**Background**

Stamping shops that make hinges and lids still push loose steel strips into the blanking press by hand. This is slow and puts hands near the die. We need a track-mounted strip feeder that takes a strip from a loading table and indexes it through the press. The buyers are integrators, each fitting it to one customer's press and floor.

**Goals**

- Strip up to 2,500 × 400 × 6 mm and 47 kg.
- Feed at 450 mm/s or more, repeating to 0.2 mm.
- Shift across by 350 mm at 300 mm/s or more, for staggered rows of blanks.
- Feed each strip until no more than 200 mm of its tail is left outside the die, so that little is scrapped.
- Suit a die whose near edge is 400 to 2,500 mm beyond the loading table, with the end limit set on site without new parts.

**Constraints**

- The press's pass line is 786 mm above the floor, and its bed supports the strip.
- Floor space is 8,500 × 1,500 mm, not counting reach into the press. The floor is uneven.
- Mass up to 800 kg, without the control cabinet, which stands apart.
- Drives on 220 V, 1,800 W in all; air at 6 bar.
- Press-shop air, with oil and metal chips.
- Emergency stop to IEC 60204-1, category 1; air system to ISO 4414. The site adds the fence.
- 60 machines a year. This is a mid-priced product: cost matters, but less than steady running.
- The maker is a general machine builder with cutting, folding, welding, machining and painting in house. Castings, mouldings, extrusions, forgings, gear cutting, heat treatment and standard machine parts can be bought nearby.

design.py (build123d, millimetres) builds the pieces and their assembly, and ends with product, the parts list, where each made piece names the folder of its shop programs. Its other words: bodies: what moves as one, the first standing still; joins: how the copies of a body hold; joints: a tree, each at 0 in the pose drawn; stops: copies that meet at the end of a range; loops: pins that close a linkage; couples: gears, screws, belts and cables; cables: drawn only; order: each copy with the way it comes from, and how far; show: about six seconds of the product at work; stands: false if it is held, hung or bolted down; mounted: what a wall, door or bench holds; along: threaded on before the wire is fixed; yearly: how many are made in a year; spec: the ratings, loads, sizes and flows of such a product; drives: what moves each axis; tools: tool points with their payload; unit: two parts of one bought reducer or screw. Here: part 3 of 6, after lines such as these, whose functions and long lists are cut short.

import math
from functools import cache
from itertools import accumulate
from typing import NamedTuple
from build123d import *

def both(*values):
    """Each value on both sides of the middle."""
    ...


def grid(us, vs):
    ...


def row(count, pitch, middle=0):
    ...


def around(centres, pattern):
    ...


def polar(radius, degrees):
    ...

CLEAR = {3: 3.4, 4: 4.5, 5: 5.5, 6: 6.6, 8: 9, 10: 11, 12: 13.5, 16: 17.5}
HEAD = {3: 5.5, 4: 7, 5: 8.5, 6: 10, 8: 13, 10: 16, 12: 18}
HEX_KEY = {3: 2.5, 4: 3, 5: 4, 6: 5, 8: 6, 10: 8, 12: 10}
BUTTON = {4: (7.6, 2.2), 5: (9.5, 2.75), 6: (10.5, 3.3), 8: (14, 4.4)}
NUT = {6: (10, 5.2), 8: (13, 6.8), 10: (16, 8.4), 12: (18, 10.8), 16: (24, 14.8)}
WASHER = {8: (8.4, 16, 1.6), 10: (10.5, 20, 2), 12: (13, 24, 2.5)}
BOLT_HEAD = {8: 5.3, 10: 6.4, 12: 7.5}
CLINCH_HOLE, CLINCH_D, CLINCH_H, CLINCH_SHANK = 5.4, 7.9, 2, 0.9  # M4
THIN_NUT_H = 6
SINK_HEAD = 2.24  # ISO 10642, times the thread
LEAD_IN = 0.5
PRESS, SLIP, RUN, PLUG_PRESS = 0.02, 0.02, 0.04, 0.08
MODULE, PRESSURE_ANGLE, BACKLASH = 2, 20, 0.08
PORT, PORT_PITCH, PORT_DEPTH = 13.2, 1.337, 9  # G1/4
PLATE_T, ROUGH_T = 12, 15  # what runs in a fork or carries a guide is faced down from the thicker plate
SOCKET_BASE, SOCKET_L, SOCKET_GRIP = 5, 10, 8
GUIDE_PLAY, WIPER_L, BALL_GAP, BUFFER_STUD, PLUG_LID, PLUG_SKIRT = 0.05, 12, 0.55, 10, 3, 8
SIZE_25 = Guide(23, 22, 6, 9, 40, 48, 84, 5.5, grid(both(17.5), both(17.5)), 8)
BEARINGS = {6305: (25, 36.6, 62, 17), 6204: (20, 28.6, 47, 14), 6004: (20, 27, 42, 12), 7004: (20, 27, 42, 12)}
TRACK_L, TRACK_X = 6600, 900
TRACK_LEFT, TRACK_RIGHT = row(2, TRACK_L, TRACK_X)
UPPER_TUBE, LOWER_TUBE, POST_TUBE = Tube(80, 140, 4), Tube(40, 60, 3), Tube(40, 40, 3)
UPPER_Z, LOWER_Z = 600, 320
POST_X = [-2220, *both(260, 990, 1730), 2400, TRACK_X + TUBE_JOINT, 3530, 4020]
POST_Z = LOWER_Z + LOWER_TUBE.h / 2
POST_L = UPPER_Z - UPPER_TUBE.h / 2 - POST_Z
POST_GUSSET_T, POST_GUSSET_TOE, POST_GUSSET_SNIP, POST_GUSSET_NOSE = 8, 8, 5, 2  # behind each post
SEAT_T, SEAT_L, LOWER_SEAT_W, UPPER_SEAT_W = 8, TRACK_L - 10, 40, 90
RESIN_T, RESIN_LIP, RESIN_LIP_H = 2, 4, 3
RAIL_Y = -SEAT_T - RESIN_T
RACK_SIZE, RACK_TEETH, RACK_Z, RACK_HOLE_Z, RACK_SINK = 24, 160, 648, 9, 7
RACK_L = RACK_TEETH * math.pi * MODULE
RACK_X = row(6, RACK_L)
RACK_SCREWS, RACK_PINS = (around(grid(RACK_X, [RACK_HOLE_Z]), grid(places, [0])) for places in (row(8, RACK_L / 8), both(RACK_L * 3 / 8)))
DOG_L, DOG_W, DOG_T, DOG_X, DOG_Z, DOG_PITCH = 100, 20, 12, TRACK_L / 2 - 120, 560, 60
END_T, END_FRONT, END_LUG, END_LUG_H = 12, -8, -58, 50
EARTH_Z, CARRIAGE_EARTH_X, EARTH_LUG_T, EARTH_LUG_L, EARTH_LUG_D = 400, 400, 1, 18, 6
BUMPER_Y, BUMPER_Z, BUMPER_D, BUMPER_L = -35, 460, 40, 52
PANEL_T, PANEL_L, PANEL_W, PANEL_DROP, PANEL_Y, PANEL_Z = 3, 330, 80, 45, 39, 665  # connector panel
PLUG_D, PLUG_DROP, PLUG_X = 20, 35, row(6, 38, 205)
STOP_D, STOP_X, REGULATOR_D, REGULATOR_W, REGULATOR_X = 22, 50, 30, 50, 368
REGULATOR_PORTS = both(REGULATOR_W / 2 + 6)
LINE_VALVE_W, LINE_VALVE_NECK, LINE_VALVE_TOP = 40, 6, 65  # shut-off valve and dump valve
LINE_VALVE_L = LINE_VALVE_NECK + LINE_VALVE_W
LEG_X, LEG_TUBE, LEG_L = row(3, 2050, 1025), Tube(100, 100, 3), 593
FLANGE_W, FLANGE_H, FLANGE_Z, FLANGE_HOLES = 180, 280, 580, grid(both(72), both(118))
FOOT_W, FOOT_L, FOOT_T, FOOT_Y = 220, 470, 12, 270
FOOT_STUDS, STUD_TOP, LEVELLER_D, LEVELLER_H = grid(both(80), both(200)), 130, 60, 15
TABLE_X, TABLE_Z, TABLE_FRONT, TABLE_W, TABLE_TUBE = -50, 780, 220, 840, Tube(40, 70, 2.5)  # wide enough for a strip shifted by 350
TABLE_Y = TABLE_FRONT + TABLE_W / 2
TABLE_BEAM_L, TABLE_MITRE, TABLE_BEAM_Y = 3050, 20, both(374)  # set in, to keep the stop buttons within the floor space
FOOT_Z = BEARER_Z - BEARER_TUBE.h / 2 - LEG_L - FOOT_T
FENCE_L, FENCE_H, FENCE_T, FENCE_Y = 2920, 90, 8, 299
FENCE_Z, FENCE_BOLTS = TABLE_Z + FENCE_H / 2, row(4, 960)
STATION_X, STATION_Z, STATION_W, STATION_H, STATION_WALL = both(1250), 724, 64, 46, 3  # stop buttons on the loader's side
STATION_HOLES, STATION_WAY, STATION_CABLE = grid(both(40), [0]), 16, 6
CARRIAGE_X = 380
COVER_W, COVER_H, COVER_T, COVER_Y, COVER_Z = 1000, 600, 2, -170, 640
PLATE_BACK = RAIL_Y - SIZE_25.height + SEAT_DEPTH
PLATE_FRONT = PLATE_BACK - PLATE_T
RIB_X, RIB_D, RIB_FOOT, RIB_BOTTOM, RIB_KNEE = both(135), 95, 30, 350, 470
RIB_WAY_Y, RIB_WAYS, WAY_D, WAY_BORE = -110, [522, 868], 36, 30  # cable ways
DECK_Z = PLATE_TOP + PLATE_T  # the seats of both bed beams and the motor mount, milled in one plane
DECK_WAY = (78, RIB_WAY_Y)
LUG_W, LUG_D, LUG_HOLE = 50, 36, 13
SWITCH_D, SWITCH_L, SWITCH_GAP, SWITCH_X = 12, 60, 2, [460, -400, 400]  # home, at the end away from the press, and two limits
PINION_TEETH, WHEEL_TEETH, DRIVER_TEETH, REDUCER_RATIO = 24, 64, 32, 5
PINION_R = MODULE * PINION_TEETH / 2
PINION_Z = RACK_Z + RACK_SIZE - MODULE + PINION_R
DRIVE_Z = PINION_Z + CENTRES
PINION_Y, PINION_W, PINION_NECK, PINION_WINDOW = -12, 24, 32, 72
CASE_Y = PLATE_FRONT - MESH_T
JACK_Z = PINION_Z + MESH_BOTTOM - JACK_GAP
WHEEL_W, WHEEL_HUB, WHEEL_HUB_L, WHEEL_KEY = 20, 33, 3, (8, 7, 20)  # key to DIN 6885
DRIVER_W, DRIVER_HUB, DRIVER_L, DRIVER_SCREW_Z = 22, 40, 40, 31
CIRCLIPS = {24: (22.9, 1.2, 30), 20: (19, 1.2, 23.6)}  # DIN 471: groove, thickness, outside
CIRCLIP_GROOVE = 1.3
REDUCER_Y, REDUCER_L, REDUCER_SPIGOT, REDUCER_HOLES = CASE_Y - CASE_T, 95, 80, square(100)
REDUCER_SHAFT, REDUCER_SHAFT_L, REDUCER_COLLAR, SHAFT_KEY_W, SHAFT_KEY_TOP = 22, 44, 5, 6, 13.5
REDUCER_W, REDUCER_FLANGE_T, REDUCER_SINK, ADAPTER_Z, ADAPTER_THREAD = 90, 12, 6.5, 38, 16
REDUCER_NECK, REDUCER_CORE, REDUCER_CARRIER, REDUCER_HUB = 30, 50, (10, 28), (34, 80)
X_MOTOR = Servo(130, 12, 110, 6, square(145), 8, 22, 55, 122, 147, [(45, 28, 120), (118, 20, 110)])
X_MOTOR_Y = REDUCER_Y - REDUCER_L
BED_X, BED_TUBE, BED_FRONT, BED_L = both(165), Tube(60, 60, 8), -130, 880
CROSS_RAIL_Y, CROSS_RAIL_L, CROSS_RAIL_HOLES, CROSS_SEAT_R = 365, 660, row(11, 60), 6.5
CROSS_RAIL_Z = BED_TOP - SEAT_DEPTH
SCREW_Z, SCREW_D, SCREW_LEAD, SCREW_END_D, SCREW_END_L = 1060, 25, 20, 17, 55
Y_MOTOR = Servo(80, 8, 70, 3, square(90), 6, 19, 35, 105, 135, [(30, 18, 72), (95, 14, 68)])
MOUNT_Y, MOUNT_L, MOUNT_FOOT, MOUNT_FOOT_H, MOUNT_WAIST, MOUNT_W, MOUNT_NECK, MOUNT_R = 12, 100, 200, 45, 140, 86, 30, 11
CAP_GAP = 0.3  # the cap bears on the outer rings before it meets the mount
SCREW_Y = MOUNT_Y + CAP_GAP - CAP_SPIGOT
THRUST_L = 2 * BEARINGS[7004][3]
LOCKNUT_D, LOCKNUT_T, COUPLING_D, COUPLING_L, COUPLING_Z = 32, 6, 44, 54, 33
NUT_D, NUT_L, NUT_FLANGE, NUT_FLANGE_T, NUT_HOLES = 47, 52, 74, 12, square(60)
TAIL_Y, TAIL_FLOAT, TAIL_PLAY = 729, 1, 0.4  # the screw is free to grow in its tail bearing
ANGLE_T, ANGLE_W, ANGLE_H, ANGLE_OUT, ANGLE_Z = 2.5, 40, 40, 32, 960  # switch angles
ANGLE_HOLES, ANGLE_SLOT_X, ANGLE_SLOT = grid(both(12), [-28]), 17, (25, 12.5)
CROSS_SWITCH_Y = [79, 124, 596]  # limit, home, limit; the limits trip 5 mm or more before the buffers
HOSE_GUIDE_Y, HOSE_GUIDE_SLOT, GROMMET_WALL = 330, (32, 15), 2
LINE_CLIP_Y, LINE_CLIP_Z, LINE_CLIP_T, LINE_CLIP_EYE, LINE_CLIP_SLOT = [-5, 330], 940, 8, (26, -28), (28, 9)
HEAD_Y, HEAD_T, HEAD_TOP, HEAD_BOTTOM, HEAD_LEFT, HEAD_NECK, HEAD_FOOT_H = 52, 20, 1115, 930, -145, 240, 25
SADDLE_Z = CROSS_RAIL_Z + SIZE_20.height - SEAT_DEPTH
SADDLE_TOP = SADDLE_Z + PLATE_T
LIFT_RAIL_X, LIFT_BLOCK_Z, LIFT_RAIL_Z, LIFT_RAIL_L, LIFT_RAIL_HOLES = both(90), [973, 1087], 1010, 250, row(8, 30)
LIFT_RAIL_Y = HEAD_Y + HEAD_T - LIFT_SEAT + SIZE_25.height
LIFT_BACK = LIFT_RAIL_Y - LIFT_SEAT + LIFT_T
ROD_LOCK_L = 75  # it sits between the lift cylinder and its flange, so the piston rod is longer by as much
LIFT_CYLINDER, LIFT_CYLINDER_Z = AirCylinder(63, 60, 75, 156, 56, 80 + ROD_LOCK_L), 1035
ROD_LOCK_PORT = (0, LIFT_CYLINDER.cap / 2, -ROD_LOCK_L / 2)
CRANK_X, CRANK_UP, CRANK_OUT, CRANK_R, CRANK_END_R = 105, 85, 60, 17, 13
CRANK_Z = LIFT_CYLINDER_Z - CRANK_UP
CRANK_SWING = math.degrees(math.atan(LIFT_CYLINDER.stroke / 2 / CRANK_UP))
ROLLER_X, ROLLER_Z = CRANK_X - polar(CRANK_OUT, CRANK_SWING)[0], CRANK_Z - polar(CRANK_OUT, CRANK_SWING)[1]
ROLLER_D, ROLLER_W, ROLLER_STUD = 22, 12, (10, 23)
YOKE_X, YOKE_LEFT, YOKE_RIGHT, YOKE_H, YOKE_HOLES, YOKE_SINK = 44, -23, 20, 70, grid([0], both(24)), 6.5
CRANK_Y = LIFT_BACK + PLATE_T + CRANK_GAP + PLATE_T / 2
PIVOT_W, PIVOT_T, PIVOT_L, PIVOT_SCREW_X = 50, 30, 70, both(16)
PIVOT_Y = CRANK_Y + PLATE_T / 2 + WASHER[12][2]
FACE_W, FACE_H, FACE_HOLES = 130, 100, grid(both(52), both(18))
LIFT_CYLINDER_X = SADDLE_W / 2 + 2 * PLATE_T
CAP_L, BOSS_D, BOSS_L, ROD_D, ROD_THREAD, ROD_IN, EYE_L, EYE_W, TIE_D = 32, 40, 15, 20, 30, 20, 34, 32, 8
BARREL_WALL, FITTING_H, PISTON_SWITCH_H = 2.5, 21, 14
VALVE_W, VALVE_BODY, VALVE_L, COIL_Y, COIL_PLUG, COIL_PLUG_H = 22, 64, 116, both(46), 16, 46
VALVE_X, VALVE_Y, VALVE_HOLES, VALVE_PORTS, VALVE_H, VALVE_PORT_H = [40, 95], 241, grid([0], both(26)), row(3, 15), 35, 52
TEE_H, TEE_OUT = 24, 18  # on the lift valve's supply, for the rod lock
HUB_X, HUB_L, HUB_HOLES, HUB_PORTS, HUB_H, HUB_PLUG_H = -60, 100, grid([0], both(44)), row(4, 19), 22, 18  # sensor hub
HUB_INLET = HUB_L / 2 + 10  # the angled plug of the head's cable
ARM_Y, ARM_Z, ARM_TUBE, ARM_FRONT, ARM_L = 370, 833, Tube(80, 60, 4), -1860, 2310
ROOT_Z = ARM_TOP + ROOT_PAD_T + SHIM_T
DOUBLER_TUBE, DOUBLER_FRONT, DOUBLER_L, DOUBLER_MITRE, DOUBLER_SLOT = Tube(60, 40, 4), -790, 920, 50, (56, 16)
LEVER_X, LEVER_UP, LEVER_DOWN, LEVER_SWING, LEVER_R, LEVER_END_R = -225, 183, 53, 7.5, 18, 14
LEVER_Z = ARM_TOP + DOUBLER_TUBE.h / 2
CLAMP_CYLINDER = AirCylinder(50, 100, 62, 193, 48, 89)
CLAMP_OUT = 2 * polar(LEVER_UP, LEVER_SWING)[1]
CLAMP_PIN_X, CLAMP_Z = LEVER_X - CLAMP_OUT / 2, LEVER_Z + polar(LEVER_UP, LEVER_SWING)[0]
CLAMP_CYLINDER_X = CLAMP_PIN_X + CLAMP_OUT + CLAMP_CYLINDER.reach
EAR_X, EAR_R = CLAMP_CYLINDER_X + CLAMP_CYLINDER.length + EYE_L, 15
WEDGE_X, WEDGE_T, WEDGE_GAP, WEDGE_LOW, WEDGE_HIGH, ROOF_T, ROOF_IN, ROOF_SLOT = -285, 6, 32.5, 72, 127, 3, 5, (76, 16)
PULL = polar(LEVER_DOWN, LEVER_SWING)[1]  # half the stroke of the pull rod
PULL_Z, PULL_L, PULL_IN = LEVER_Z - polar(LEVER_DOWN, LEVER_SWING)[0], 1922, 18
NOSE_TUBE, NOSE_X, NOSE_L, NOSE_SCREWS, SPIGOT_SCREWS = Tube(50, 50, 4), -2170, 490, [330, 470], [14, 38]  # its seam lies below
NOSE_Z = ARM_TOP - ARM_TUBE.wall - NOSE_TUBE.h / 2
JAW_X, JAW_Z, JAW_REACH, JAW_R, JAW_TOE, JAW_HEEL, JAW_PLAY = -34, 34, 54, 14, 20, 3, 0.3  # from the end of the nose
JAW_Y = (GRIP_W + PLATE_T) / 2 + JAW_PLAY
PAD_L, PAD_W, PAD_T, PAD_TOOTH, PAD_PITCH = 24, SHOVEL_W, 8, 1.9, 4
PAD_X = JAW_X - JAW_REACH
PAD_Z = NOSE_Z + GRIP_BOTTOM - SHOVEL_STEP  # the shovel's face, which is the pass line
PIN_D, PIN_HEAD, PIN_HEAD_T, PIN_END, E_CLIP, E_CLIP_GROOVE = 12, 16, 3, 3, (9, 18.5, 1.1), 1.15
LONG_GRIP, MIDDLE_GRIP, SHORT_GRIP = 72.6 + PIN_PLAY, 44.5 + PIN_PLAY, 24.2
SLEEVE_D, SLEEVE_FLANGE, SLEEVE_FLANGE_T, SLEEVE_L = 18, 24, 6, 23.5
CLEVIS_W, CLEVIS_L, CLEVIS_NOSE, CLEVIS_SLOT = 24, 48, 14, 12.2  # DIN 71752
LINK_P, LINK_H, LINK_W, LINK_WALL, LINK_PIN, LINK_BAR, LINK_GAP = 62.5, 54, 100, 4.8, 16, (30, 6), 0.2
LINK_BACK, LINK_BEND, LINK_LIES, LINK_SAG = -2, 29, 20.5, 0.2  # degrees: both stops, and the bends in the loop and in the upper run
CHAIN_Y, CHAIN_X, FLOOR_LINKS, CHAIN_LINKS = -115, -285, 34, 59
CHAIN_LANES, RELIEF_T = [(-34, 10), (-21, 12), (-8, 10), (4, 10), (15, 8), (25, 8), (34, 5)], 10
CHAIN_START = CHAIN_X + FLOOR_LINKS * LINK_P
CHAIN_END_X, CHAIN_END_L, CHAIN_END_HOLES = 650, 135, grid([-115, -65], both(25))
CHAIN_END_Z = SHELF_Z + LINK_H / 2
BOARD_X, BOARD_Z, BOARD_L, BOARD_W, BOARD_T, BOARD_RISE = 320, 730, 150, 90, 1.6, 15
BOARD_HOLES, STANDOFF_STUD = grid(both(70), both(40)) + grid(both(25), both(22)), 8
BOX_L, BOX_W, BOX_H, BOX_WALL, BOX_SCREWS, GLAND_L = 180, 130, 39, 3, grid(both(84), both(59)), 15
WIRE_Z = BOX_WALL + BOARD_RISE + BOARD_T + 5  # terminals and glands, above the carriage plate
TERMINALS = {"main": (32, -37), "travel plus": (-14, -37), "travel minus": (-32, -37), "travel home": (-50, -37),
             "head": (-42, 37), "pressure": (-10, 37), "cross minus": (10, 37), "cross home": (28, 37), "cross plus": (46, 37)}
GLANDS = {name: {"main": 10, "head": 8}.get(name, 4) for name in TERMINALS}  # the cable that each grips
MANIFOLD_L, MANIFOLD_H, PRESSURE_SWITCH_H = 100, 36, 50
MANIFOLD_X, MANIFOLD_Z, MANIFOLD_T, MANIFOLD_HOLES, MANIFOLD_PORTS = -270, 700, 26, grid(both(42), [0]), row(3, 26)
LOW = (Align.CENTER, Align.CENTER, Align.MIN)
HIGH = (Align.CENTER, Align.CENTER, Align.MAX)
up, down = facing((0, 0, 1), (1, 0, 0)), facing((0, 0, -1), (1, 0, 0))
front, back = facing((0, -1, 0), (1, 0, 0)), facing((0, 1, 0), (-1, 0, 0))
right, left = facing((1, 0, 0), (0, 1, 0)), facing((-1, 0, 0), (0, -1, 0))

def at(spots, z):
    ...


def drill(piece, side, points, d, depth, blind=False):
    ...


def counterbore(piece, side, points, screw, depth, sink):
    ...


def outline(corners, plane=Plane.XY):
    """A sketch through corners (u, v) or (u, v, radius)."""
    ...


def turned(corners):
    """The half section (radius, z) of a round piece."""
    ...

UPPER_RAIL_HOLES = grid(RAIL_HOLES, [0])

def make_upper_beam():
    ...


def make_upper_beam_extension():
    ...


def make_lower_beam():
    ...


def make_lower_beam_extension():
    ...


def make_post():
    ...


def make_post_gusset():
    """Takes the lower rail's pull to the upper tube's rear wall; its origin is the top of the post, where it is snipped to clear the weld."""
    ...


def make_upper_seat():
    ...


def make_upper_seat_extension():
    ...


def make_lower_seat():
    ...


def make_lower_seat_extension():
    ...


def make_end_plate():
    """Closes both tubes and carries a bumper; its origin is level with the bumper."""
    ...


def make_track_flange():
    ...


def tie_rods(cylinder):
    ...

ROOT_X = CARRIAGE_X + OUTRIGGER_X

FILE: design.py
# ================================================================ Bought: fasteners
def hexagon(across, height, z=0):
    with BuildSketch(Plane.XY.offset(z)) as sketch:
        RegularPolygon(across / 2, 6, major_radius=False)
    return extrude(sketch.sketch, height, mode=Mode.PRIVATE)


def rod(d, start, end, mode=Mode.ADD):
    with Locations((0, 0, min(start, end))):
        Cylinder(d / 2, abs(end - start), align=LOW, mode=mode)


def block(x, y, z, mode=Mode.ADD):
    """A box between two values on each axis."""
    with Locations((sum(x) / 2, sum(y) / 2, sum(z) / 2)):
        Box(*(abs(b - a) for a, b in (x, y, z)), mode=mode)


@cache
def cap_screw(d, length):
    with BuildPart() as piece:
        rod(d, -length, 0)
        rod(HEAD[d], 0, d)
        add(hexagon(HEX_KEY[d], d / 2, d / 2), mode=Mode.SUBTRACT)
    return piece.part


@cache
def button_screw(d, length):
    across, height = BUTTON[d]
    with BuildPart() as piece:
        revolve(turned([(0, -length), (d / 2, -length), (d / 2, 0), (across / 2, 0), (across / 2, height / 5), (d * 0.7, height * 0.75),
                        (d * 0.45, height), (0, height)]), Axis.Z)
        add(hexagon(HEX_KEY[d] - 0.8, height / 2, height / 2), mode=Mode.SUBTRACT)
    return piece.part


@cache
def sunk_screw(d, length):
    head = SINK_HEAD * d / 2
    with BuildPart() as piece:
        revolve(turned([(0, -length), (d / 2, -length), (d / 2, d / 2 - head), (head, 0), (0, 0)]), Axis.Z)
        add(hexagon(HEX_KEY[d] - 0.8, d / 2, -d / 2), mode=Mode.SUBTRACT)
    return piece.part


@cache
def bolt(d, length):
    with BuildPart() as piece:
        rod(d, -length, 0)
        add(hexagon(NUT[d][0], BOLT_HEAD[d]))
    return piece.part


@cache
def nut(d, across=None, height=None):
    with BuildPart() as piece:
        add(hexagon(across or NUT[d][0], height or NUT[d][1]))
        Hole(d / 2)
    return piece.part


@cache
def ring(bore, outside, height):
    with BuildPart() as piece:
        rod(outside, 0, height)
        Hole(bore / 2)
    return piece.part


@cache
def stud(d, start, end):
    with BuildPart() as piece:
        rod(d, start, end)
    return piece.part


@cache
def clip(groove, outside, t, mouth):
    """A retaining ring, open toward +x."""
    with BuildPart() as piece:
        rod(outside, 0, t)
        Hole(groove / 2)
        block((0, outside), both(mouth / 2), (0, t), Mode.SUBTRACT)
    return piece.part


def circlip(shaft):
    groove, t, outside = CIRCLIPS[shaft]
    return clip(groove, outside, t, 3)


def inner_ring(number):
    bore, shoulder, _, width = BEARINGS[number]
    return ring(bore, shoulder, width)


def outer_ring(number):
    _, shoulder, outside, width = BEARINGS[number]
    return ring(shoulder + BALL_GAP, outside, width)


def make_key():
    width, height, length = WHEEL_KEY
    with BuildPart() as piece:
        with BuildSketch():
            SlotOverall(length, width, rotation=90)
        extrude(amount=height)
    return piece.part


def make_standoff():
    with BuildPart() as piece:
        add(hexagon(HEAD[3], BOARD_RISE))
        rod(3, -STANDOFF_STUD, 0)
        rod(3, BOARD_RISE - STANDOFF_STUD, BOARD_RISE, Mode.SUBTRACT)
    return piece.part


def make_clinch_nut():
    with BuildPart() as piece:
        rod(CLINCH_D, 0, CLINCH_H)
        rod(CLINCH_HOLE, -CLINCH_SHANK, 0)
        Hole(2)
    return piece.part


def make_levelling_foot():
    with BuildPart() as piece:
        revolve(turned([(0, 0), (LEVELLER_D / 2, 0), (LEVELLER_D / 2, 5), (12, LEVELLER_H), (8, LEVELLER_H), (8, STUD_TOP), (0, STUD_TOP)]), Axis.Z)
    return piece.part


def buffer(d, length, screw):
    with BuildPart() as piece:
        revolve(turned([(0, -BUFFER_STUD), (screw / 2, -BUFFER_STUD), (screw / 2, 0), (d / 2, 0), (d / 2, length, 3), (0, length)]), Axis.Z)
    return piece.part


def grommet(hole, way, t):
    neck, lip, bore = hole / 2, hole / 2 + 3, way / 2
    with BuildPart() as piece:
        revolve(turned([(bore, 3), (lip, 3, 2), (lip, 0), (neck, 0), (neck, -t), (neck + 1.5, -t), (neck - 1, -t - 3), (bore, -t - 3)]), Axis.Z)
    return piece.part


def make_oval_grommet():
    with BuildPart() as piece:
        for grown, start, end, mode in ((2, 0, 2, Mode.ADD), (0, -ANGLE_T, 0, Mode.ADD), (1, -ANGLE_T - 2, -ANGLE_T, Mode.ADD), (-GROMMET_WALL, -ANGLE_T - 2, 2, Mode.SUBTRACT)):
            with BuildSketch(Plane.XY.offset(start)):
                SlotOverall(*(size + 2 * grown for size in HOSE_GUIDE_SLOT), rotation=90)
            extrude(amount=end - start, mode=mode)
    return piece.part


def make_line_clip():
    """Its origin is the screw, on the beam's side; the lines run along y."""
    (x, z), (width, height) = LINE_CLIP_EYE, LINE_CLIP_SLOT
    with BuildPart() as piece:
        block((0, LINE_CLIP_T), both(6), (z + height / 2, 8))
        block((LINE_CLIP_T, 2 * x - LINE_CLIP_T), both(6), (z - 8, z + 8))
        with BuildSketch(Plane(front(x, 0, z))):
            SlotOverall(width, height)
        extrude(amount=6, both=True, mode=Mode.SUBTRACT)
        drill(piece, right, [(LINE_CLIP_T, 0, 0)], CLEAR[4], LINE_CLIP_T)
    return piece.part


def tube_plug(tube):
    with BuildPart() as piece:
        with BuildSketch():
            RectangleRounded(tube.w, tube.h, 2 * tube.wall)
        extrude(amount=PLUG_LID)
        with BuildSketch():
            RectangleRounded(tube.w - 2 * tube.wall + PLUG_PRESS, tube.h - 2 * tube.wall + PLUG_PRESS, tube.wall)
            RectangleRounded(tube.w - 2 * tube.wall - 4, tube.h - 2 * tube.wall - 4, 2, mode=Mode.SUBTRACT)
        extrude(amount=-PLUG_SKIRT)
    return piece.part


# ================================================================ Bought: guides and drives
def rail_section(guide, play=0):
    half, height = guide.rail_w / 2 + play, guide.rail_h
    flank = [(half, 0), (half, 0.25 * height), (half - 2.5, 0.4 * height), (half - 2.5, 0.55 * height), (half, 0.7 * height), (half, height + play)]
    return outline(flank + [(-u, v) for u, v in flank[::-1]], Plane.YZ)


def rail(guide, length, holes):
    with BuildPart() as piece:
        extrude(rail_section(guide), length / 2, both=True)
        counterbore(piece, up, at(grid(holes, [0]), guide.rail_h), guide.screw, guide.rail_h, guide.sink)
    return piece.part


def make_rail_bed():
    """Its origin is on the seat."""
    with BuildPart() as piece:
        Box(SEAT_L, SIZE_25.rail_w + 2 * RESIN_LIP, RESIN_T + RESIN_LIP_H, align=LOW)
        with Locations((0, 0, RESIN_T)):
            Box(SEAT_L, SIZE_25.rail_w, RESIN_LIP_H, align=LOW, mode=Mode.SUBTRACT)
        drill(piece, up, at(UPPER_RAIL_HOLES, RESIN_T), CLEAR[6], RESIN_T)
    return piece.part


def make_rack_bed():
    """Its origin is on the seat, under the rack's back."""
    with BuildPart() as piece:
        block(both(len(RACK_X) * RACK_L / 2), (0, 2 * RACK_HOLE_Z), (0, RESIN_T))
        drill(piece, up, at(RACK_SCREWS + RACK_PINS, RESIN_T), CLEAR[6], RESIN_T)
    return piece.part


def guide_block(guide):
    """Its origin is on the rail's base; the wipers at its ends stand a little lower."""
    with BuildPart() as piece:
        block(both(guide.block_l / 2 - WIPER_L), both(guide.block_w / 2), (guide.ground, guide.height))
        block(both(guide.block_l / 2), both(guide.block_w / 2 - 0.5), (guide.ground, guide.height - 2))
        extrude(rail_section(guide, GUIDE_PLAY), guide.block_l, both=True, mode=Mode.SUBTRACT)
        with Locations(*at(guide.holes, guide.height)):
            Hole(guide.screw / 2, guide.thread)
    return piece.part


def make_rack():
    """Module 2, 24 x 24, in lengths that butt in the middle of a gap."""
    pitch, slant = math.pi * MODULE, math.tan(math.radians(PRESSURE_ANGLE))
    root, thick, end = RACK_SIZE - 2.25 * MODULE, pitch / 4, len(RACK_X) * RACK_L / 2
    flank = [(-thick - 1.25 * MODULE * slant, root), (-thick + MODULE * slant, RACK_SIZE)]
    tooth = flank + [(-u, v) for u, v in flank[::-1]]
    with BuildPart() as piece:
        corners = [(end, root), (end, 0), (-end, 0), (-end, root), *around(grid(row(len(RACK_X) * RACK_TEETH, pitch), [0]), tooth)]
        extrude(Face(Wire.make_polygon(corners)), RACK_SIZE, dir=(0, 0, 1))
        with Locations(*at(grid(row(len(RACK_X) - 1, RACK_L), [0]), RACK_SIZE)):
            Box(0.6, 2 * RACK_SIZE, 0.6, mode=Mode.SUBTRACT)
        counterbore(piece, up, at(RACK_SCREWS, RACK_SIZE), 6, RACK_SIZE, RACK_SINK)
        drill(piece, up, at(RACK_PINS, RACK_SIZE), 6 + SLIP, RACK_SIZE)
    return piece.part


def servo_case(servo):
    """Its origin is the flange's face; the shaft points along -z and the sockets along +x."""
    corner = math.hypot(*servo.holes[0]) - HEAD[servo.screw] / 2 - 1.5
    with BuildPart() as piece:
        with BuildSketch():
            RectangleRounded(servo.flange, servo.flange, 6)
        extrude(amount=servo.flange_t)
        rod(servo.spigot - SLIP, -servo.spigot_l, 0)
        with BuildSketch():
            Rectangle(servo.flange, servo.flange)
            Rectangle(2 * corner, 2 * corner, rotation=45, mode=Mode.INTERSECT)
        extrude(amount=servo.stack)
        revolve(turned([(0, servo.stack), (0.8 * corner, servo.stack), (0.8 * corner, servo.length, 8), (0, servo.length)]), Axis.Z)
        for place, d in servo.sockets:
            with Locations(place):
                Cylinder(d / 2, SOCKET_L, align=LOW)
                Box(d + 12, d + 12, servo.flange / 2, align=HIGH)
        rod(servo.shaft + 2 * RUN, -servo.spigot_l, servo.flange_t, Mode.SUBTRACT)
        rod(servo.flange / 2 + 2 * RUN, servo.flange_t, servo.stack - servo.flange_t, Mode.SUBTRACT)
        drill(piece, up, at(servo.holes, servo.flange_t), CLEAR[servo.screw], servo.flange_t)
    return piece.part


def servo_plug(servo, number):
    """Its origin is the end of the socket, onto which its nut is screwed."""
    _, d, reach = servo.plugs[number]
    length = reach - servo.flange / 2 - SOCKET_BASE - SOCKET_L
    with BuildPart() as piece:
        rod(d, -SOCKET_GRIP, length - d / 2)
        rod(2 * d / 3, 0, length)
        rod(servo.sockets[number][1], -SOCKET_GRIP, 0, Mode.SUBTRACT)
    return piece.part


def servo_rotor(servo):
    with BuildPart() as piece:
        rod(servo.shaft, -servo.shaft_l, servo.stack / 2)
        rod(servo.flange / 2, servo.flange_t + GUIDE_PLAY, servo.stack - servo.flange_t - GUIDE_PLAY)
    return piece.part


def make_reducer():
    """Its origin is the face of the output flange; the adapter takes a 130 mm servo flange."""
    with BuildPart() as piece:
        with BuildSketch():
            RectangleRounded(REDUCER_W, REDUCER_W, 5)
        extrude(amount=REDUCER_FLANGE_T)
        rod(REDUCER_SPIGOT - SLIP, -REDUCER_COLLAR + 1, 0)
        rod(REDUCER_W - 2, 0, ADAPTER_Z)
        with BuildSketch(Plane.XY.offset(ADAPTER_Z)):
            RectangleRounded(X_MOTOR.flange, X_MOTOR.flange, 6)
        extrude(amount=REDUCER_L - ADAPTER_Z)
        rod(X_MOTOR.spigot, REDUCER_L - X_MOTOR.spigot_l - 1, REDUCER_L, Mode.SUBTRACT)
        rod(REDUCER_NECK + 2 * RUN, -REDUCER_COLLAR, REDUCER_L, Mode.SUBTRACT)
        for start, end in (REDUCER_CARRIER, REDUCER_HUB):
            rod(REDUCER_CORE + 2 * RUN, start - GUIDE_PLAY, end + GUIDE_PLAY, Mode.SUBTRACT)
        with Locations(*(down(*spot) for spot in REDUCER_HOLES)):
            Hole(3, REDUCER_FLANGE_T + 2)
        with Locations(*at(X_MOTOR.holes, REDUCER_L)):
            Hole(X_MOTOR.screw / 2, ADAPTER_THREAD)
    return piece.part


def make_reducer_output():
    with BuildPart() as piece:
        rod(REDUCER_SHAFT, -REDUCER_SHAFT_L, 0)
        rod(REDUCER_NECK, -REDUCER_COLLAR, REDUCER_HUB[0] - GUIDE_PLAY)
        rod(REDUCER_CORE, *REDUCER_CARRIER)
        block((0, SHAFT_KEY_TOP), both(SHAFT_KEY_W / 2), (4 - REDUCER_SHAFT_L, -REDUCER_COLLAR - 3))
    return piece.part


def make_reducer_input():
    """The sun's clamping hub."""
    with BuildPart() as piece:
        rod(REDUCER_CORE, *REDUCER_HUB)
        rod(X_MOTOR.shaft, REDUCER_L - X_MOTOR.shaft_l - 1, REDUCER_L, Mode.SUBTRACT)
    return piece.part


JOURNAL = BEARINGS[7004][0]
SCREW_L = TAIL_Y - SCREW_Y
TAIL_BEARING = SCREW_L + TAIL_FLOAT + BEARINGS[6004][3]
TAIL_CLIP = TAIL_BEARING + TAIL_PLAY


def make_ball_screw():
    """Its origin is the shoulder at the thrust bearings; its ends come machined to drawing."""
    with BuildPart() as piece:
        rod(SCREW_D, -SCREW_L, 0)
        rod(JOURNAL, -TAIL_CLIP, THRUST_L + LOCKNUT_T + 2)
        rod(SCREW_END_D, 0, SCREW_END_L)
        rod(CIRCLIPS[JOURNAL][0], -TAIL_CLIP - CIRCLIP_GROOVE, 0)
        rod(JOURNAL, -TAIL_CLIP - CIRCLIP_GROOVE - PIN_END, -TAIL_CLIP - CIRCLIP_GROOVE)
    return piece.part


def make_ball_nut():
    with BuildPart() as piece:
        rod(NUT_FLANGE, 0, NUT_FLANGE_T)
        rod(NUT_D - SLIP, NUT_FLANGE_T - NUT_L, 0)
        Hole(SCREW_D / 2 + GUIDE_PLAY)
        with Locations(*NUT_HOLES):
            Hole(CLEAR[6] / 2)
    return piece.part


def make_locknut():
    with BuildPart() as piece:
        rod(LOCKNUT_D, 0, LOCKNUT_T)
        Hole(JOURNAL / 2)
        with PolarLocations(LOCKNUT_D / 2, 4):
            Box(4, 4, 2 * LOCKNUT_T, mode=Mode.SUBTRACT)
    return piece.part


def make_coupling():
    with BuildPart() as piece:
        rod(COUPLING_D, 0, COUPLING_L)
        Hole(SCREW_END_D / 2)
        rod(Y_MOTOR.shaft, COUPLING_L / 2 - 2, COUPLING_L, Mode.SUBTRACT)
    return piece.part


def make_cam_follower():
    """Its origin is the shoulder of the stud."""
    with BuildPart() as piece:
        rod(ROLLER_D, LEAD_IN, LEAD_IN + ROLLER_W)
        rod(ROLLER_D - 5, 0, LEAD_IN)
        rod(ROLLER_STUD[0], -ROLLER_STUD[1], 0)
    return piece.part


# ================================================================ Bought: air and electrics
def ports(cylinder):
    return [(0, cylinder.cap / 2, -CAP_L / 2), (0, cylinder.cap / 2, CAP_L / 2 - cylinder.length)]

def cylinder_caps(cylinder, eye=False):
    """Both caps on their tie rods; the origin is the front face, and the rod leaves along +z."""
    with BuildPart() as piece:
        with BuildSketch(Plane.XY.offset(-CAP_L), Plane.XY.offset(-cylinder.length)):
            RectangleRounded(cylinder.cap, cylinder.cap, 6)
        extrude(amount=CAP_L)
        rod(BOSS_D, 0, BOSS_L)
        with Locations(*at(tie_rods(cylinder), -CAP_L)):
            Cylinder(TIE_D / 2, cylinder.length - 2 * CAP_L, align=HIGH)
        rod(ROD_D + 2 * RUN, -CAP_L, BOSS_L, Mode.SUBTRACT)
        for (x, y, z), way in zip(ports(cylinder), (-1, 1)):
            with Locations(back(x, y, z)):
                Hole(PORT / 2, PORT_DEPTH + 1)
                Hole(2.5, y - ROD_D + 4)
            with Locations((x, ROD_D - 2, z + way * CAP_L / 4)):
                Cylinder(2, CAP_L / 2, mode=Mode.SUBTRACT)
        if eye:
            with BuildSketch(Plane.YZ):
                with Locations((0, -cylinder.length - EYE_L)):
                    Circle(EAR_R - 2)
                    Rectangle(2 * EAR_R - 4, EYE_L, align=(Align.CENTER, Align.MIN))
                    Circle(PIN_D / 2, mode=Mode.SUBTRACT)
            extrude(amount=EYE_W / 2, both=True)
        else:
            with Locations(*tie_rods(cylinder)):
                Hole(4, ADAPTER_THREAD)
    return piece.part


def barrel(cylinder):
    return ring(cylinder.bore, cylinder.bore + 2 * BARREL_WALL, cylinder.length - 2 * CAP_L)


def piston(cylinder):
    """Drawn in, about the cylinder's origin."""
    rear, tip = CAP_L - cylinder.length, cylinder.reach - CLEVIS_L + ROD_IN
    with BuildPart() as piece:
        rod(cylinder.bore - 2 * RUN, rear, -CAP_L - cylinder.stroke)
        rod(ROD_D, rear, tip - ROD_THREAD)
        rod(12, rear, tip)
    return piece.part


def make_rod_lock():
    """Its springs grip the piston rod unless air holds them off; its origin is the front face, and the cylinder's boss sits in its rear."""
    with BuildPart() as piece:
        with BuildSketch():
            RectangleRounded(LIFT_CYLINDER.cap, LIFT_CYLINDER.cap, 6)
        extrude(amount=-ROD_LOCK_L)
        rod(BOSS_D, 0, BOSS_L)
        rod(ROD_D + 2 * RUN, -ROD_LOCK_L, BOSS_L, Mode.SUBTRACT)
        rod(BOSS_D + 0.5, -ROD_LOCK_L, BOSS_L + 1 - ROD_LOCK_L, Mode.SUBTRACT)
        with Locations(back(*ROD_LOCK_PORT)):
            Hole(PORT / 2, PORT_DEPTH + 1)
        drill(piece, up, at(tie_rods(LIFT_CYLINDER), 0), CLEAR[8], ROD_LOCK_L)
    return piece.part


def make_clevis():
    """Its origin is the pin, which lies along x; the thread is toward -z."""
    with BuildPart() as piece:
        with BuildSketch(Plane.YZ):
            with Locations((0, (CLEVIS_NOSE - CLEVIS_L * 0.625) / 2)):
                RectangleRounded(CLEVIS_W, CLEVIS_NOSE + CLEVIS_L * 0.625, 5)
            Circle(PIN_D / 2, mode=Mode.SUBTRACT)
        extrude(amount=CLEVIS_W / 2, both=True)
        rod(ROD_D, -CLEVIS_L, -CLEVIS_L / 2)
        block(both(CLEVIS_SLOT / 2), both(CLEVIS_W), (-CLEVIS_L / 2, CLEVIS_NOSE), Mode.SUBTRACT)
        rod(12, -CLEVIS_L, -CLEVIS_L / 2, Mode.SUBTRACT)
    return piece.part


def make_fitting():
    with BuildPart() as piece:
        rod(PORT, 1 - PORT_DEPTH, 0)
        add(hexagon(17, FITTING_H / 3))
        rod(14, 0, FITTING_H)
        Hole(2.5)
    return piece.part


def make_throttle():
    """A fitting with a needle that meters the outgoing air."""
    with BuildPart() as piece:
        add(make_fitting())
        with Locations(right(5, 0, 2 * FITTING_H / 3)):
            Cylinder(4, 12, align=LOW)
    return piece.part


def make_earth_lug():
    """Its barrel points along +x."""
    with BuildPart() as piece:
        rod(12, 0, EARTH_LUG_T)
        block((0, EARTH_LUG_L), both(EARTH_LUG_D / 2), (0, EARTH_LUG_T))
        with Locations(right(EARTH_LUG_L, 0, (EARTH_LUG_D + EARTH_LUG_T) / 2)):
            Cylinder(EARTH_LUG_D / 2, 10, align=HIGH)
        Hole(3.2)
    return piece.part


def make_piston_switch():
    """Clips onto a tie rod, which lies along z."""
    with BuildPart() as piece:
        rod(TIE_D + 3, -10, 10)
        block((2, PISTON_SWITCH_H), (-3, 8), both(14))
        Hole(TIE_D / 2)
        block((-TIE_D, 0), both(TIE_D / 2), both(14), Mode.SUBTRACT)
    return piece.part


def make_valve():
    """Its spool lies along y, between two coils."""
    with BuildPart() as piece:
        block(both(VALVE_W / 2), both(VALVE_BODY / 2), (0, VALVE_H))
        block(both(VALVE_W / 2 - 1), both(VALVE_L / 2), (3, VALVE_H - 3))
        with Locations(*at(grid([0], VALVE_PORTS), VALVE_H)):
            Cylinder(7, VALVE_PORT_H - VALVE_H, align=LOW)
        with Locations(*(right(VALVE_W / 2, y, VALVE_H / 2) for y in VALVE_PORTS[::2])):  # exhaust silencers
            Cylinder(6, 15, align=LOW)
        with Locations(*grid([0], COIL_Y)):  # plugs to EN 175301-803, form C
            with Locations((0, 0, COIL_PLUG_H)):
                Box(COIL_PLUG, COIL_PLUG, COIL_PLUG, align=HIGH)
        drill(piece, up, at(VALVE_HOLES, VALVE_H), CLEAR[4], VALVE_H)
    return piece.part


def make_lift_valve():
    """Its supply fitting is a tee, whose branch for the rod lock points along +x."""
    with BuildPart() as piece:
        add(make_valve())
        with Locations((0, VALVE_PORTS[1], VALVE_PORT_H)):
            Cylinder(7, TEE_H, align=LOW)
        with Locations(right(0, VALVE_PORTS[1], VALVE_PORT_H + TEE_H / 2)):
            Cylinder(6, TEE_OUT, align=LOW)
    return piece.part


def make_sensor_hub():
    with BuildPart() as piece:
        block(both(15), both(HUB_L / 2), (0, HUB_H))
        block(both(8), (HUB_L / 2, HUB_INLET + 8), (4, HUB_H))
        with Locations(*at(grid([0], [*HUB_PORTS, HUB_INLET]), HUB_H)):
            Cylinder(7, HUB_PLUG_H, align=LOW)
        drill(piece, up, at(HUB_HOLES, HUB_H), CLEAR[4], HUB_H)
    return piece.part


def make_manifold():
    """Air comes in from below; two fittings and the pressure switch stand on top."""
    with BuildPart() as piece:
        block(both(MANIFOLD_L / 2), both(MANIFOLD_H / 2), (0, MANIFOLD_T))
        for side, x, y in [(front, 0, -MANIFOLD_H / 2), *((back, x, MANIFOLD_H / 2) for x in MANIFOLD_PORTS)]:
            with Locations(side(x, y, MANIFOLD_T / 2)):
                Hole(PORT / 2, PORT_DEPTH + 1)
                Hole(3, MANIFOLD_H / 2)
        with Locations(right(0, 0, MANIFOLD_T / 2)):
            Cylinder(4, MANIFOLD_PORTS[-1] * 2 + 8, mode=Mode.SUBTRACT)
        drill(piece, up, at(MANIFOLD_HOLES, MANIFOLD_T), CLEAR[5], MANIFOLD_T)
    return piece.part


def make_pressure_switch():
    with BuildPart() as piece:
        rod(PORT, 1 - PORT_DEPTH, 0)
        add(hexagon(19, 8))
        rod(22, 8, PRESSURE_SWITCH_H)
    return piece.part


def make_panel_socket():
    """With the cabinet's plug left out."""
    with BuildPart() as piece:
        rod(PLUG_D, -PLUG_DROP, 0)
        rod(PLUG_D + 7, 0, 4)
        rod(PLUG_D + 2, 0, 18)
        rod(PLUG_D - 3, 6, 18, Mode.SUBTRACT)
    return piece.part


def make_stop_button():
    with BuildPart() as piece:
        revolve(turned([(0, -PLUG_DROP), (STOP_D / 2, -PLUG_DROP), (STOP_D / 2, 0), (15, 0), (15, 12), (10, 12), (10, 20), (20, 20), (20, 32, 8), (0, 32)]), Axis.Z)
    return piece.part


def make_stop_station():
    """The box of a stop button, with a gland at each side; its origin is the middle of its back."""
    with BuildPart() as piece:
        with BuildSketch():
            RectangleRounded(STATION_W, STATION_W, 6)
        extrude(amount=STATION_H)
        block(both(STATION_HOLES[1][0] + 8), both(8), (0, STATION_WALL))
        with Locations(right(0, STATION_WAY, STATION_H / 2)):
            Cylinder(7, STATION_W + 2 * GLAND_L)
            Cylinder(STATION_CABLE / 2, STATION_W + 2 * GLAND_L, mode=Mode.SUBTRACT)
        block(both(STATION_W / 2 - STATION_WALL), both(STATION_W / 2 - STATION_WALL), (STATION_WALL, STATION_H - 2 * STATION_WALL), Mode.SUBTRACT)
        rod(STOP_D, STATION_WALL, STATION_H, Mode.SUBTRACT)
        drill(piece, up, at(STATION_HOLES, STATION_WALL), CLEAR[4], STATION_WALL)
    return piece.part


def make_board_box():
    """Its origin is the middle of its back; the board's spacers hold it to the carriage plate."""
    with BuildPart() as piece:
        with BuildSketch():
            RectangleRounded(BOX_L, BOX_W, 6)
        extrude(amount=BOX_H)
        with BuildSketch(Plane.XY.offset(BOX_WALL)):
            RectangleRounded(BOX_L - 2 * BOX_WALL, BOX_W - 2 * BOX_WALL, 3)
            with Locations(*BOX_SCREWS):
                Circle(5, mode=Mode.SUBTRACT)
        extrude(amount=BOX_H, mode=Mode.SUBTRACT)
        for name, (u, v) in TERMINALS.items():
            with Locations((back if v > 0 else front)(u, math.copysign(BOX_W / 2 + GLAND_L, v), WIRE_Z)):
                Cylinder(GLANDS[name] / 2 + 5.5, GLAND_L, align=HIGH)
                Hole(GLANDS[name] / 2, GLAND_L + BOX_WALL)
        with Locations(*at(BOX_SCREWS, BOX_H)):
            Hole(2, 12)
        drill(piece, up, at(BOARD_HOLES, BOX_WALL), CLEAR[3], BOX_WALL)
    return piece.part


def make_box_lid():
    with BuildPart() as piece:
        with BuildSketch():
            RectangleRounded(BOX_L, BOX_W, 6)
        extrude(amount=BOX_WALL)
        drill(piece, up, at(BOX_SCREWS, BOX_WALL), CLEAR[4], BOX_WALL)
    return piece.part


def line_valve(top):
    """Screws into the regulator by its nipple; top is the diameter of its knob or coil, and its exhaust silencer points down."""
    middle = LINE_VALVE_L - LINE_VALVE_W / 2
    with BuildPart() as piece:
        rod(PORT, 1 - PORT_DEPTH, 0)
        add(hexagon(17, LINE_VALVE_NECK))
        block(both(LINE_VALVE_W / 2), both(LINE_VALVE_W / 2), (LINE_VALVE_NECK, LINE_VALVE_L))
        for side, d, height in ((back, top, LINE_VALVE_TOP), (front, 16, LINE_VALVE_W + 5)):
            with Locations(side(0, 0, middle)):
                Cylinder(d / 2, height, align=LOW)
        rod(6, -PORT_DEPTH, LINE_VALVE_L, Mode.SUBTRACT)
        rod(PORT, LINE_VALVE_L - PORT_DEPTH - 1, LINE_VALVE_L, Mode.SUBTRACT)
    return piece.part


REGULATOR_PORT_AT = [side(x, 0, -REGULATOR_W / 2) for side, x in zip((left, right), REGULATOR_PORTS)]


def make_regulator():
    """Hangs under the panel by its neck, with the bowl below, the gauge in front and a port at each side."""
    neck = REGULATOR_D / 2
    with BuildPart() as piece:
        block(both(REGULATOR_W / 2), both(REGULATOR_W / 2), (-REGULATOR_W, 0))
        revolve(turned([(0, -130), (19, -130, 12), (19, -1), (neck, -1), (neck, 16), (neck - 1, 16), (neck - 1, 45, 3), (0, 45)]), Axis.Z)
        with Locations(front(0, 0, -REGULATOR_W / 2)):
            Cylinder(20, REGULATOR_W / 2 + 18, align=LOW)
        with Locations(right(0, 0, -REGULATOR_W / 2)):
            Cylinder(11, 2 * REGULATOR_PORTS[1])
            Cylinder(3, 2 * REGULATOR_PORTS[1], mode=Mode.SUBTRACT)
        with Locations(*REGULATOR_PORT_AT):
            Hole(PORT / 2, PORT_DEPTH + 1)
    return piece.part


# ================================================================ Bought: drag chain
LINK_ROUND = LINK_H / 2 + LINK_GAP


def link_plates(eye_depth):
    """One link, from its eye to its pin; the rear of the outer plates makes both stops."""
    half, cut = LINK_H / 2, LINK_P - LINK_ROUND
    face = lambda angle, z: (z * polar(1, angle)[1] - LINK_ROUND) / polar(1, angle)[0]
    heel = polar(LINK_ROUND / polar(1, (LINK_BEND - LINK_BACK) / 2)[0], 180 - (LINK_BEND + LINK_BACK) / 2)
    outer = [(face(LINK_BACK, -10), -10), (*polar(half, 230), 20), (0, -half), (cut, -half), (cut, half), (face(LINK_BEND, half), half), (*heel, LINK_H * 0.6)]
    start, inside = half + 1, LINK_W / 2 - 2 * LINK_WALL - 2 * LINK_GAP
    with BuildPart() as piece:
        extrude(outline(outer, Plane.XZ.offset(LINK_W / 2)), LINK_WALL, dir=(0, 1, 0))
        with Locations(front(0, -LINK_W / 2, 0)):
            Hole(LINK_PIN / 2 + LINK_GAP / 2, eye_depth)
        block((start, LINK_P), (-inside - LINK_WALL, -inside), both(half))
        block((start, cut), (-LINK_W / 2, -inside), both(half))
        with Locations(front(LINK_P, -inside, 0)):
            Cylinder(half, LINK_WALL, align=LOW)
            Cylinder(LINK_PIN / 2, LINK_W / 2 - inside, align=LOW)
        mirror(about=Plane.XZ)
        for z in both(half):
            block((start, start + LINK_BAR[0]), both(inside), (z, z - math.copysign(LINK_BAR[1], z)))
    return piece.part


def make_chain_link():
    return link_plates(LINK_WALL)


def strain_relief(x):
    """A cross wall in an end link, which grips each line."""
    block((x - RELIEF_T / 2, x + RELIEF_T / 2), both(LINK_W / 2 - LINK_WALL), both(LINK_H / 2))
    for y, d in CHAIN_LANES:
        with Locations(right(x, y, 0)):
            Cylinder(d / 2, RELIEF_T, mode=Mode.SUBTRACT)


def make_floor_run():
    """The links that never leave the floor; the first is screwed down."""
    link = link_plates(LINK_WALL / 2)
    with BuildPart() as piece:
        with Locations(*grid([k * LINK_P for k in range(FLOOR_LINKS)], [0])):
            add(link)
        strain_relief(LINK_H / 2 + 1 + RELIEF_T / 2)
        drill(piece, up, at(grid([LINK_H - 5], both(20)), LINK_BAR[1] - LINK_H / 2), CLEAR[6], LINK_BAR[1])
    return piece.part


def make_chain_end():
    """The swivelling end link; its origin is its eye."""
    half, inside = LINK_H / 2, LINK_W / 2 - LINK_WALL
    with BuildPart() as piece:
        block((-CHAIN_END_L, 0), both(LINK_W / 2), both(half))
        with Locations(front()):
            Cylinder(half, LINK_W)
            Hole(LINK_PIN / 2 + LINK_GAP / 2)
        block((-CHAIN_END_L, half), both(inside), (LINK_BAR[1] - half, half), Mode.SUBTRACT)
        block((-half - 8, half), both(inside), both(half), Mode.SUBTRACT)
        strain_relief((CHAIN_END_HOLES[0][0] + CHAIN_END_HOLES[-1][0]) / 2)
        drill(piece, up, at(CHAIN_END_HOLES, LINK_BAR[1] - half), CLEAR[6], LINK_BAR[1])
    return piece.part


def halved(wrong, low, high):
    """Where a rising function passes zero."""
    for _ in range(40):
        middle = (low + high) / 2
        low, high = (middle, high) if wrong(middle) < 0 else (low, middle)
    return middle


@cache
def chain_headings(travel):
    """The links lie on the floor, turn through the loop and rise with a slight sag to the carriage."""
    headings = lambda lying, top: [min(max((k + 0.5 - lying) * LINK_LIES, 0), top + (CHAIN_LINKS - 1 - k) * LINK_SAG) for k in range(CHAIN_LINKS)]
    reach = lambda lying, top, axis: sum(polar(LINK_P, heading)[axis] for heading in headings(lying, top))
    rise = lambda lying: halved(lambda top: CHAIN_END_Z - LINK_H / 2 - reach(lying, top, 1), 90, 185)
    lying = halved(lambda lying: reach(lying, rise(lying), 0) - (CARRIAGE_X + travel + CHAIN_END_X - CHAIN_START), 0, CHAIN_LINKS - 10)
    return headings(lying, rise(lying))


def chain_bends(travel):
    headings = chain_headings(travel)
    return [b - a for a, b in zip([0, *headings], headings)]


CHAIN_PINS = list(accumulate((polar(LINK_P, heading) for heading in chain_headings(0)), lambda a, b: (a[0] + b[0], a[1] + b[1]),
                             initial=(CHAIN_START, LINK_H / 2)))

# ================================================================ Places
CAR = Pos(CARRIAGE_X)
PINION_TURN = -math.degrees((CARRIAGE_X - TRACK_X) % (math.pi * MODULE) / PINION_R)
DRIVER_TURN = 180 / DRIVER_TEETH - PINION_TURN * WHEEL_TEETH / DRIVER_TEETH
ALONG_Y = Rot(0, 0, 90)

SEAT_AT = [front(TRACK_X, -SEAT_T, z) for z in (LOWER_Z, UPPER_Z)]
RAIL_AT = [place * Pos(0, 0, RESIN_T) for place in SEAT_AT]
FOOT_AT = [up(x, FOOT_Y, FOOT_Z) for x in LEG_X]
FENCE_BOLT_AT = [front(TABLE_X + x, FENCE_Y, FENCE_Z) for x in FENCE_BOLTS]
FLANGE_AT = [back(x, UPPER_TUBE.w, FLANGE_Z) for x in LEG_X]
FLANGE_BOLT_AT = [front(x, UPPER_TUBE.w, z) for x, z in around(grid(LEG_X, [FLANGE_Z]), FLANGE_HOLES)]
RACK_AT = front(TRACK_X, RAIL_Y, RACK_Z)
DOG_AT = [front(TRACK_X + x, 0, DOG_Z) for x in both(DOG_X)]
PANEL_AT = Pos(TRACK_LEFT - END_T, PANEL_Y, PANEL_Z) * Rot(0, 0, 180)
REGULATOR_AT = PANEL_AT * Pos(REGULATOR_X, 0, -PANEL_T) * ALONG_Y
DUMP_AT, SHUT_OFF_AT = (REGULATOR_AT * port for port in REGULATOR_PORT_AT[::-1])
AIR_OUT, AIR_IN = (place * Pos(0, 0, LINE_VALVE_L) for place in (DUMP_AT, SHUT_OFF_AT))
STATION_AT = [back(TABLE_X + x, TABLE_Y + TABLE_BEAM_Y[1] + TABLE_TUBE.w / 2, STATION_Z) for x in STATION_X]

PLATE_AT = CAR * front(0, PLATE_FRONT, 0)
MESH_AT = CAR * front(0, PLATE_FRONT, PINION_Z)
CASE_AT = CAR * front(0, CASE_Y, PINION_Z)
SHAFT_AT = CAR * front(0, PINION_Y, PINION_Z) * Rot(0, 0, PINION_TURN)
REDUCER_AT = CAR * front(0, REDUCER_Y, DRIVE_Z)
DRIVER_AT = REDUCER_AT * Pos(0, 0, -REDUCER_COLLAR - DRIVER_L) * Rot(0, 0, DRIVER_TURN)
X_MOTOR_AT = CAR * front(0, X_MOTOR_Y, DRIVE_Z)
GUARD_AT = CAR * back(0, PLATE_BACK, PINION_Z)
COVER_AT = CAR * front(0, COVER_Y, 0)
BOX_AT = PLATE_AT * Pos(BOARD_X, BOARD_Z)
BOARD_AT = BOX_AT * Pos(0, 0, BOX_WALL + BOARD_RISE)
MANIFOLD_AT = PLATE_AT * Pos(MANIFOLD_X, MANIFOLD_Z)
MANIFOLD_OUT = [MANIFOLD_AT * back(x, MANIFOLD_H / 2, MANIFOLD_T / 2) for x in MANIFOLD_PORTS]
MANIFOLD_IN = MANIFOLD_AT * front(0, -MANIFOLD_H / 2, MANIFOLD_T / 2)
CHAIN_END_AT = CAR * Pos(CHAIN_END_X, CHAIN_Y, CHAIN_END_Z)
EARTH_AT = [left(TRACK_LEFT - END_T, PANEL_Y, EARTH_Z) * Rot(0, 0, -90), PLATE_AT * Pos(CARRIAGE_EARTH_X, CHAIN_END_Z)]
WAY_AT = [*(CAR * side(x, RIB_WAY_Y, z) for side, x in zip((left, right), both(RIB_X[1] + PLATE_T / 2)) for z in RIB_WAYS), CAR * up(*DECK_WAY, DECK_Z)]
JACK_AT = CAR * down(0, PLATE_FRONT - LUG_HOLE, JACK_Z)
TRAVEL_SWITCH_AT = [CAR * front(x, -DOG_T - SWITCH_GAP, DOG_Z) for x in SWITCH_X]

BED_SIDE = BED_X[1] + BED_TUBE.w / 2
CROSS_RAIL_AT = [CAR * Pos(x, CROSS_RAIL_Y, CROSS_RAIL_Z) * ALONG_Y for x in BED_X]
ANGLE_AT = [CAR * Pos(BED_SIDE, y, ANGLE_Z) for y in CROSS_SWITCH_Y]
HOSE_GUIDE_AT = CAR * Pos(-BED_SIDE, HOSE_GUIDE_Y, ANGLE_Z) * Rot(0, 0, 180)
LINE_CLIP_AT = [*(CAR * Pos(BED_SIDE, y, LINE_CLIP_Z) for y in LINE_CLIP_Y), CAR * Pos(-BED_SIDE, LINE_CLIP_Y[0], LINE_CLIP_Z) * Rot(0, 0, 180)]
CROSS_SWITCH_AT = [CAR * down(BED_SIDE + ANGLE_SLOT_X, y, LIFT_CYLINDER_Z - FACE_H / 2 - SWITCH_GAP) for y in CROSS_SWITCH_Y]
MOUNT_AT = CAR * front(0, MOUNT_Y, SCREW_Z)
SCREW_AT = CAR * front(0, SCREW_Y, SCREW_Z)
CAP_AT = MOUNT_AT * Pos(0, 0, -CAP_GAP)
Y_MOTOR_AT = MOUNT_AT * Pos(0, 0, MOUNT_L)
PLUG_AT = [motor * place * Pos(0, 0, SOCKET_L) for motor, servo in ((X_MOTOR_AT, X_MOTOR), (Y_MOTOR_AT, Y_MOTOR)) for place, _ in servo.sockets]

SADDLE_AT = CAR * up(0, HEAD_Y, SADDLE_Z)
HEAD_AT = CAR * front(0, HEAD_Y + HEAD_T, SCREW_Z)
LIFT_AT = CAR * front(0, LIFT_BACK, LIFT_RAIL_Z)
LIFT_RAIL_AT = [CAR * front(x, LIFT_RAIL_Y, LIFT_RAIL_Z) * ALONG_Y for x in LIFT_RAIL_X]
YOKE_AT = CAR * front(YOKE_X, LIFT_BACK + PLATE_T, ROLLER_Z)
CRANK_AT = CAR * front(CRANK_X, CRANK_Y + PLATE_T / 2, CRANK_Z) * Rot(0, 0, CRANK_SWING)
FACE_AT = CAR * right(LIFT_CYLINDER_X - PLATE_T, CRANK_Y, LIFT_CYLINDER_Z)
ROD_LOCK_AT = CAR * left(LIFT_CYLINDER_X, CRANK_Y, LIFT_CYLINDER_Z)
ROD_LOCK_PORT_AT = ROD_LOCK_AT * back(*ROD_LOCK_PORT)
LIFT_CYLINDER_AT = ROD_LOCK_AT * Pos(0, 0, -ROD_LOCK_L)
FORK_AT = LIFT_CYLINDER_AT * Pos(0, 0, LIFT_CYLINDER.reach + LIFT_CYLINDER.stroke)
VALVE_AT = [CAR * up(x, VALVE_Y, SADDLE_TOP) for x in VALVE_X]
HUB_AT = CAR * up(HUB_X, VALVE_Y, SADDLE_TOP)
TEE_AT = VALVE_AT[1] * Pos(0, VALVE_PORTS[1], VALVE_PORT_H)

ROOT_AT = up(ROOT_X, ARM_Y, ROOT_Z)
NOSE_AT = Pos(NOSE_X, ARM_Y, NOSE_Z)
NOSE_BAR_AT = NOSE_AT * Pos(NOSE_L, 0, NOSE_TUBE.h / 2 - NOSE_TUBE.wall)
LEVER_AT = front(LEVER_X, ARM_Y + PLATE_T / 2, LEVER_Z) * Rot(0, 0, LEVER_SWING)
CLAMP_CYLINDER_AT = left(CLAMP_CYLINDER_X, ARM_Y, CLAMP_Z)
CLAMP_CLEVIS_AT = left(CLAMP_PIN_X, ARM_Y, CLAMP_Z)
PULL_CLEVIS_AT = right(LEVER_X + PULL, ARM_Y, PULL_Z)
ROD_EYE_AT = right(NOSE_X + JAW_X + PULL, ARM_Y, PULL_Z)
CLEVIS_AT = [PULL_CLEVIS_AT, CLAMP_CLEVIS_AT]
PAD_AT = down(NOSE_X + PAD_X, ARM_Y, PAD_Z + PAD_T)
CYLINDERS = [(LIFT_CYLINDER_AT, LIFT_CYLINDER), (CLAMP_CYLINDER_AT, CLAMP_CYLINDER)]
PORT_AT = [place * back(*port) for place, cylinder in CYLINDERS for port in ports(cylinder)]
PISTONS_OUT = (0, CLAMP_OUT - 6)  # the switches see the arm raised, and the jaws shut on a strip; they slide to be set
PISTON_SWITCH_AT = [place * Pos(-cylinder.tie / 2, cylinder.tie / 2, out - (cylinder.length + cylinder.stroke) / 2) * Rot(0, 0, 135)
                    for (place, cylinder), out in zip(CYLINDERS, PISTONS_OUT)]

# Pins, by the place under the head; the clips come on from above, but those of the crank's pivot and the pull rod's clevis from below
LONG_PIN_AT = [front(LEVER_X, ARM_Y - DOUBLER_TUBE.w / 2 - SLEEVE_FLANGE_T, LEVER_Z),
               *(front(NOSE_X + JAW_X + x, ARM_Y - JAW_Y - PLATE_T / 2, z) for x, z in ((0, NOSE_Z + JAW_Z), (PULL, PULL_Z)))]
MIDDLE_PIN_AT = [CAR * back(CRANK_X, PIVOT_Y + PIVOT_T, CRANK_Z), front(EAR_X, ARM_Y - WEDGE_GAP / 2 - WEDGE_T, CLAMP_Z)]
SHORT_PIN_AT = [CAR * back(CRANK_X - LIFT_CYLINDER.stroke / 2, CRANK_Y + CLEVIS_W / 2, LIFT_CYLINDER_Z),
                front(LEVER_X + PULL, ARM_Y - CLEVIS_W / 2, PULL_Z), front(CLAMP_PIN_X, ARM_Y - CLEVIS_W / 2, CLAMP_Z)]
PIN_GRIPS = [*grid(LONG_PIN_AT, [LONG_GRIP]), *grid(MIDDLE_PIN_AT, [MIDDLE_GRIP]), *grid(SHORT_PIN_AT, [SHORT_GRIP])]
CLIPS_FROM_BELOW = (3, 6)
CLIP_AT = [place * Pos(0, 0, -grip - E_CLIP[2]) * Rot(0, 0, 90 if k in CLIPS_FROM_BELOW else -90) for k, (place, grip) in enumerate(PIN_GRIPS)]


def on(places, spots, z=0, side=up):
    """The places of fasteners at spots of one piece or of several."""
    return [place * side(u, v, z) for place in (places if isinstance(places, list) else [places]) for u, v in spots]


def each(places, piece):
    return [place * piece for place in places]


if __name__ == "__main__":
    thin_nut, switch = nut(12, height=THIN_NUT_H), stud(SWITCH_D, 0, SWITCH_L)
    assembly = Compound(children=[
        *each([up(TRACK_X, UPPER_TUBE.w / 2, UPPER_Z)], make_upper_beam()),  # Upper beam
        *each([up(TRACK_X, UPPER_TUBE.w / 2, UPPER_Z)], make_upper_beam_extension()),  # Upper beam extension
        *each([up(TRACK_X, LOWER_TUBE.w / 2, LOWER_Z)], make_lower_beam()),  # Lower beam
        *each([up(TRACK_X, LOWER_TUBE.w / 2, LOWER_Z)], make_lower_beam_extension()),  # Lower beam extension
        *each([up(x, POST_TUBE.h / 2, POST_Z) for x in POST_X], make_post()),  # Post
        *each([right(x - POST_GUSSET_T / 2, POST_TUBE.h, POST_Z + POST_L) for x in POST_X], make_post_gusset()),  # Post gusset
        *each([front(TRACK_X, 0, UPPER_Z)], make_upper_seat()),  # Upper seat
        *each([front(TRACK_X, 0, UPPER_Z)], make_upper_seat_extension()),  # Upper seat extension
        *each([front(TRACK_X, 0, LOWER_Z)], make_lower_seat()),  # Lower seat
        *each([front(TRACK_X, 0, LOWER_Z)], make_lower_seat_extension()),  # Lower seat extension
        *each([right(x, 0, BUMPER_Z) for x in (TRACK_LEFT - END_T, TRACK_RIGHT)], make_end_plate()),  # End plate
        *each(FLANGE_AT, make_track_flange()),  # Track flange
        *each(FLANGE_BOLT_AT, ring(*WASHER[12])),  # Flange washer
        *each(on(FLANGE_BOLT_AT, [(0, 0)], WASHER[12][2]), bolt(12, 25)),  # Flange bolt
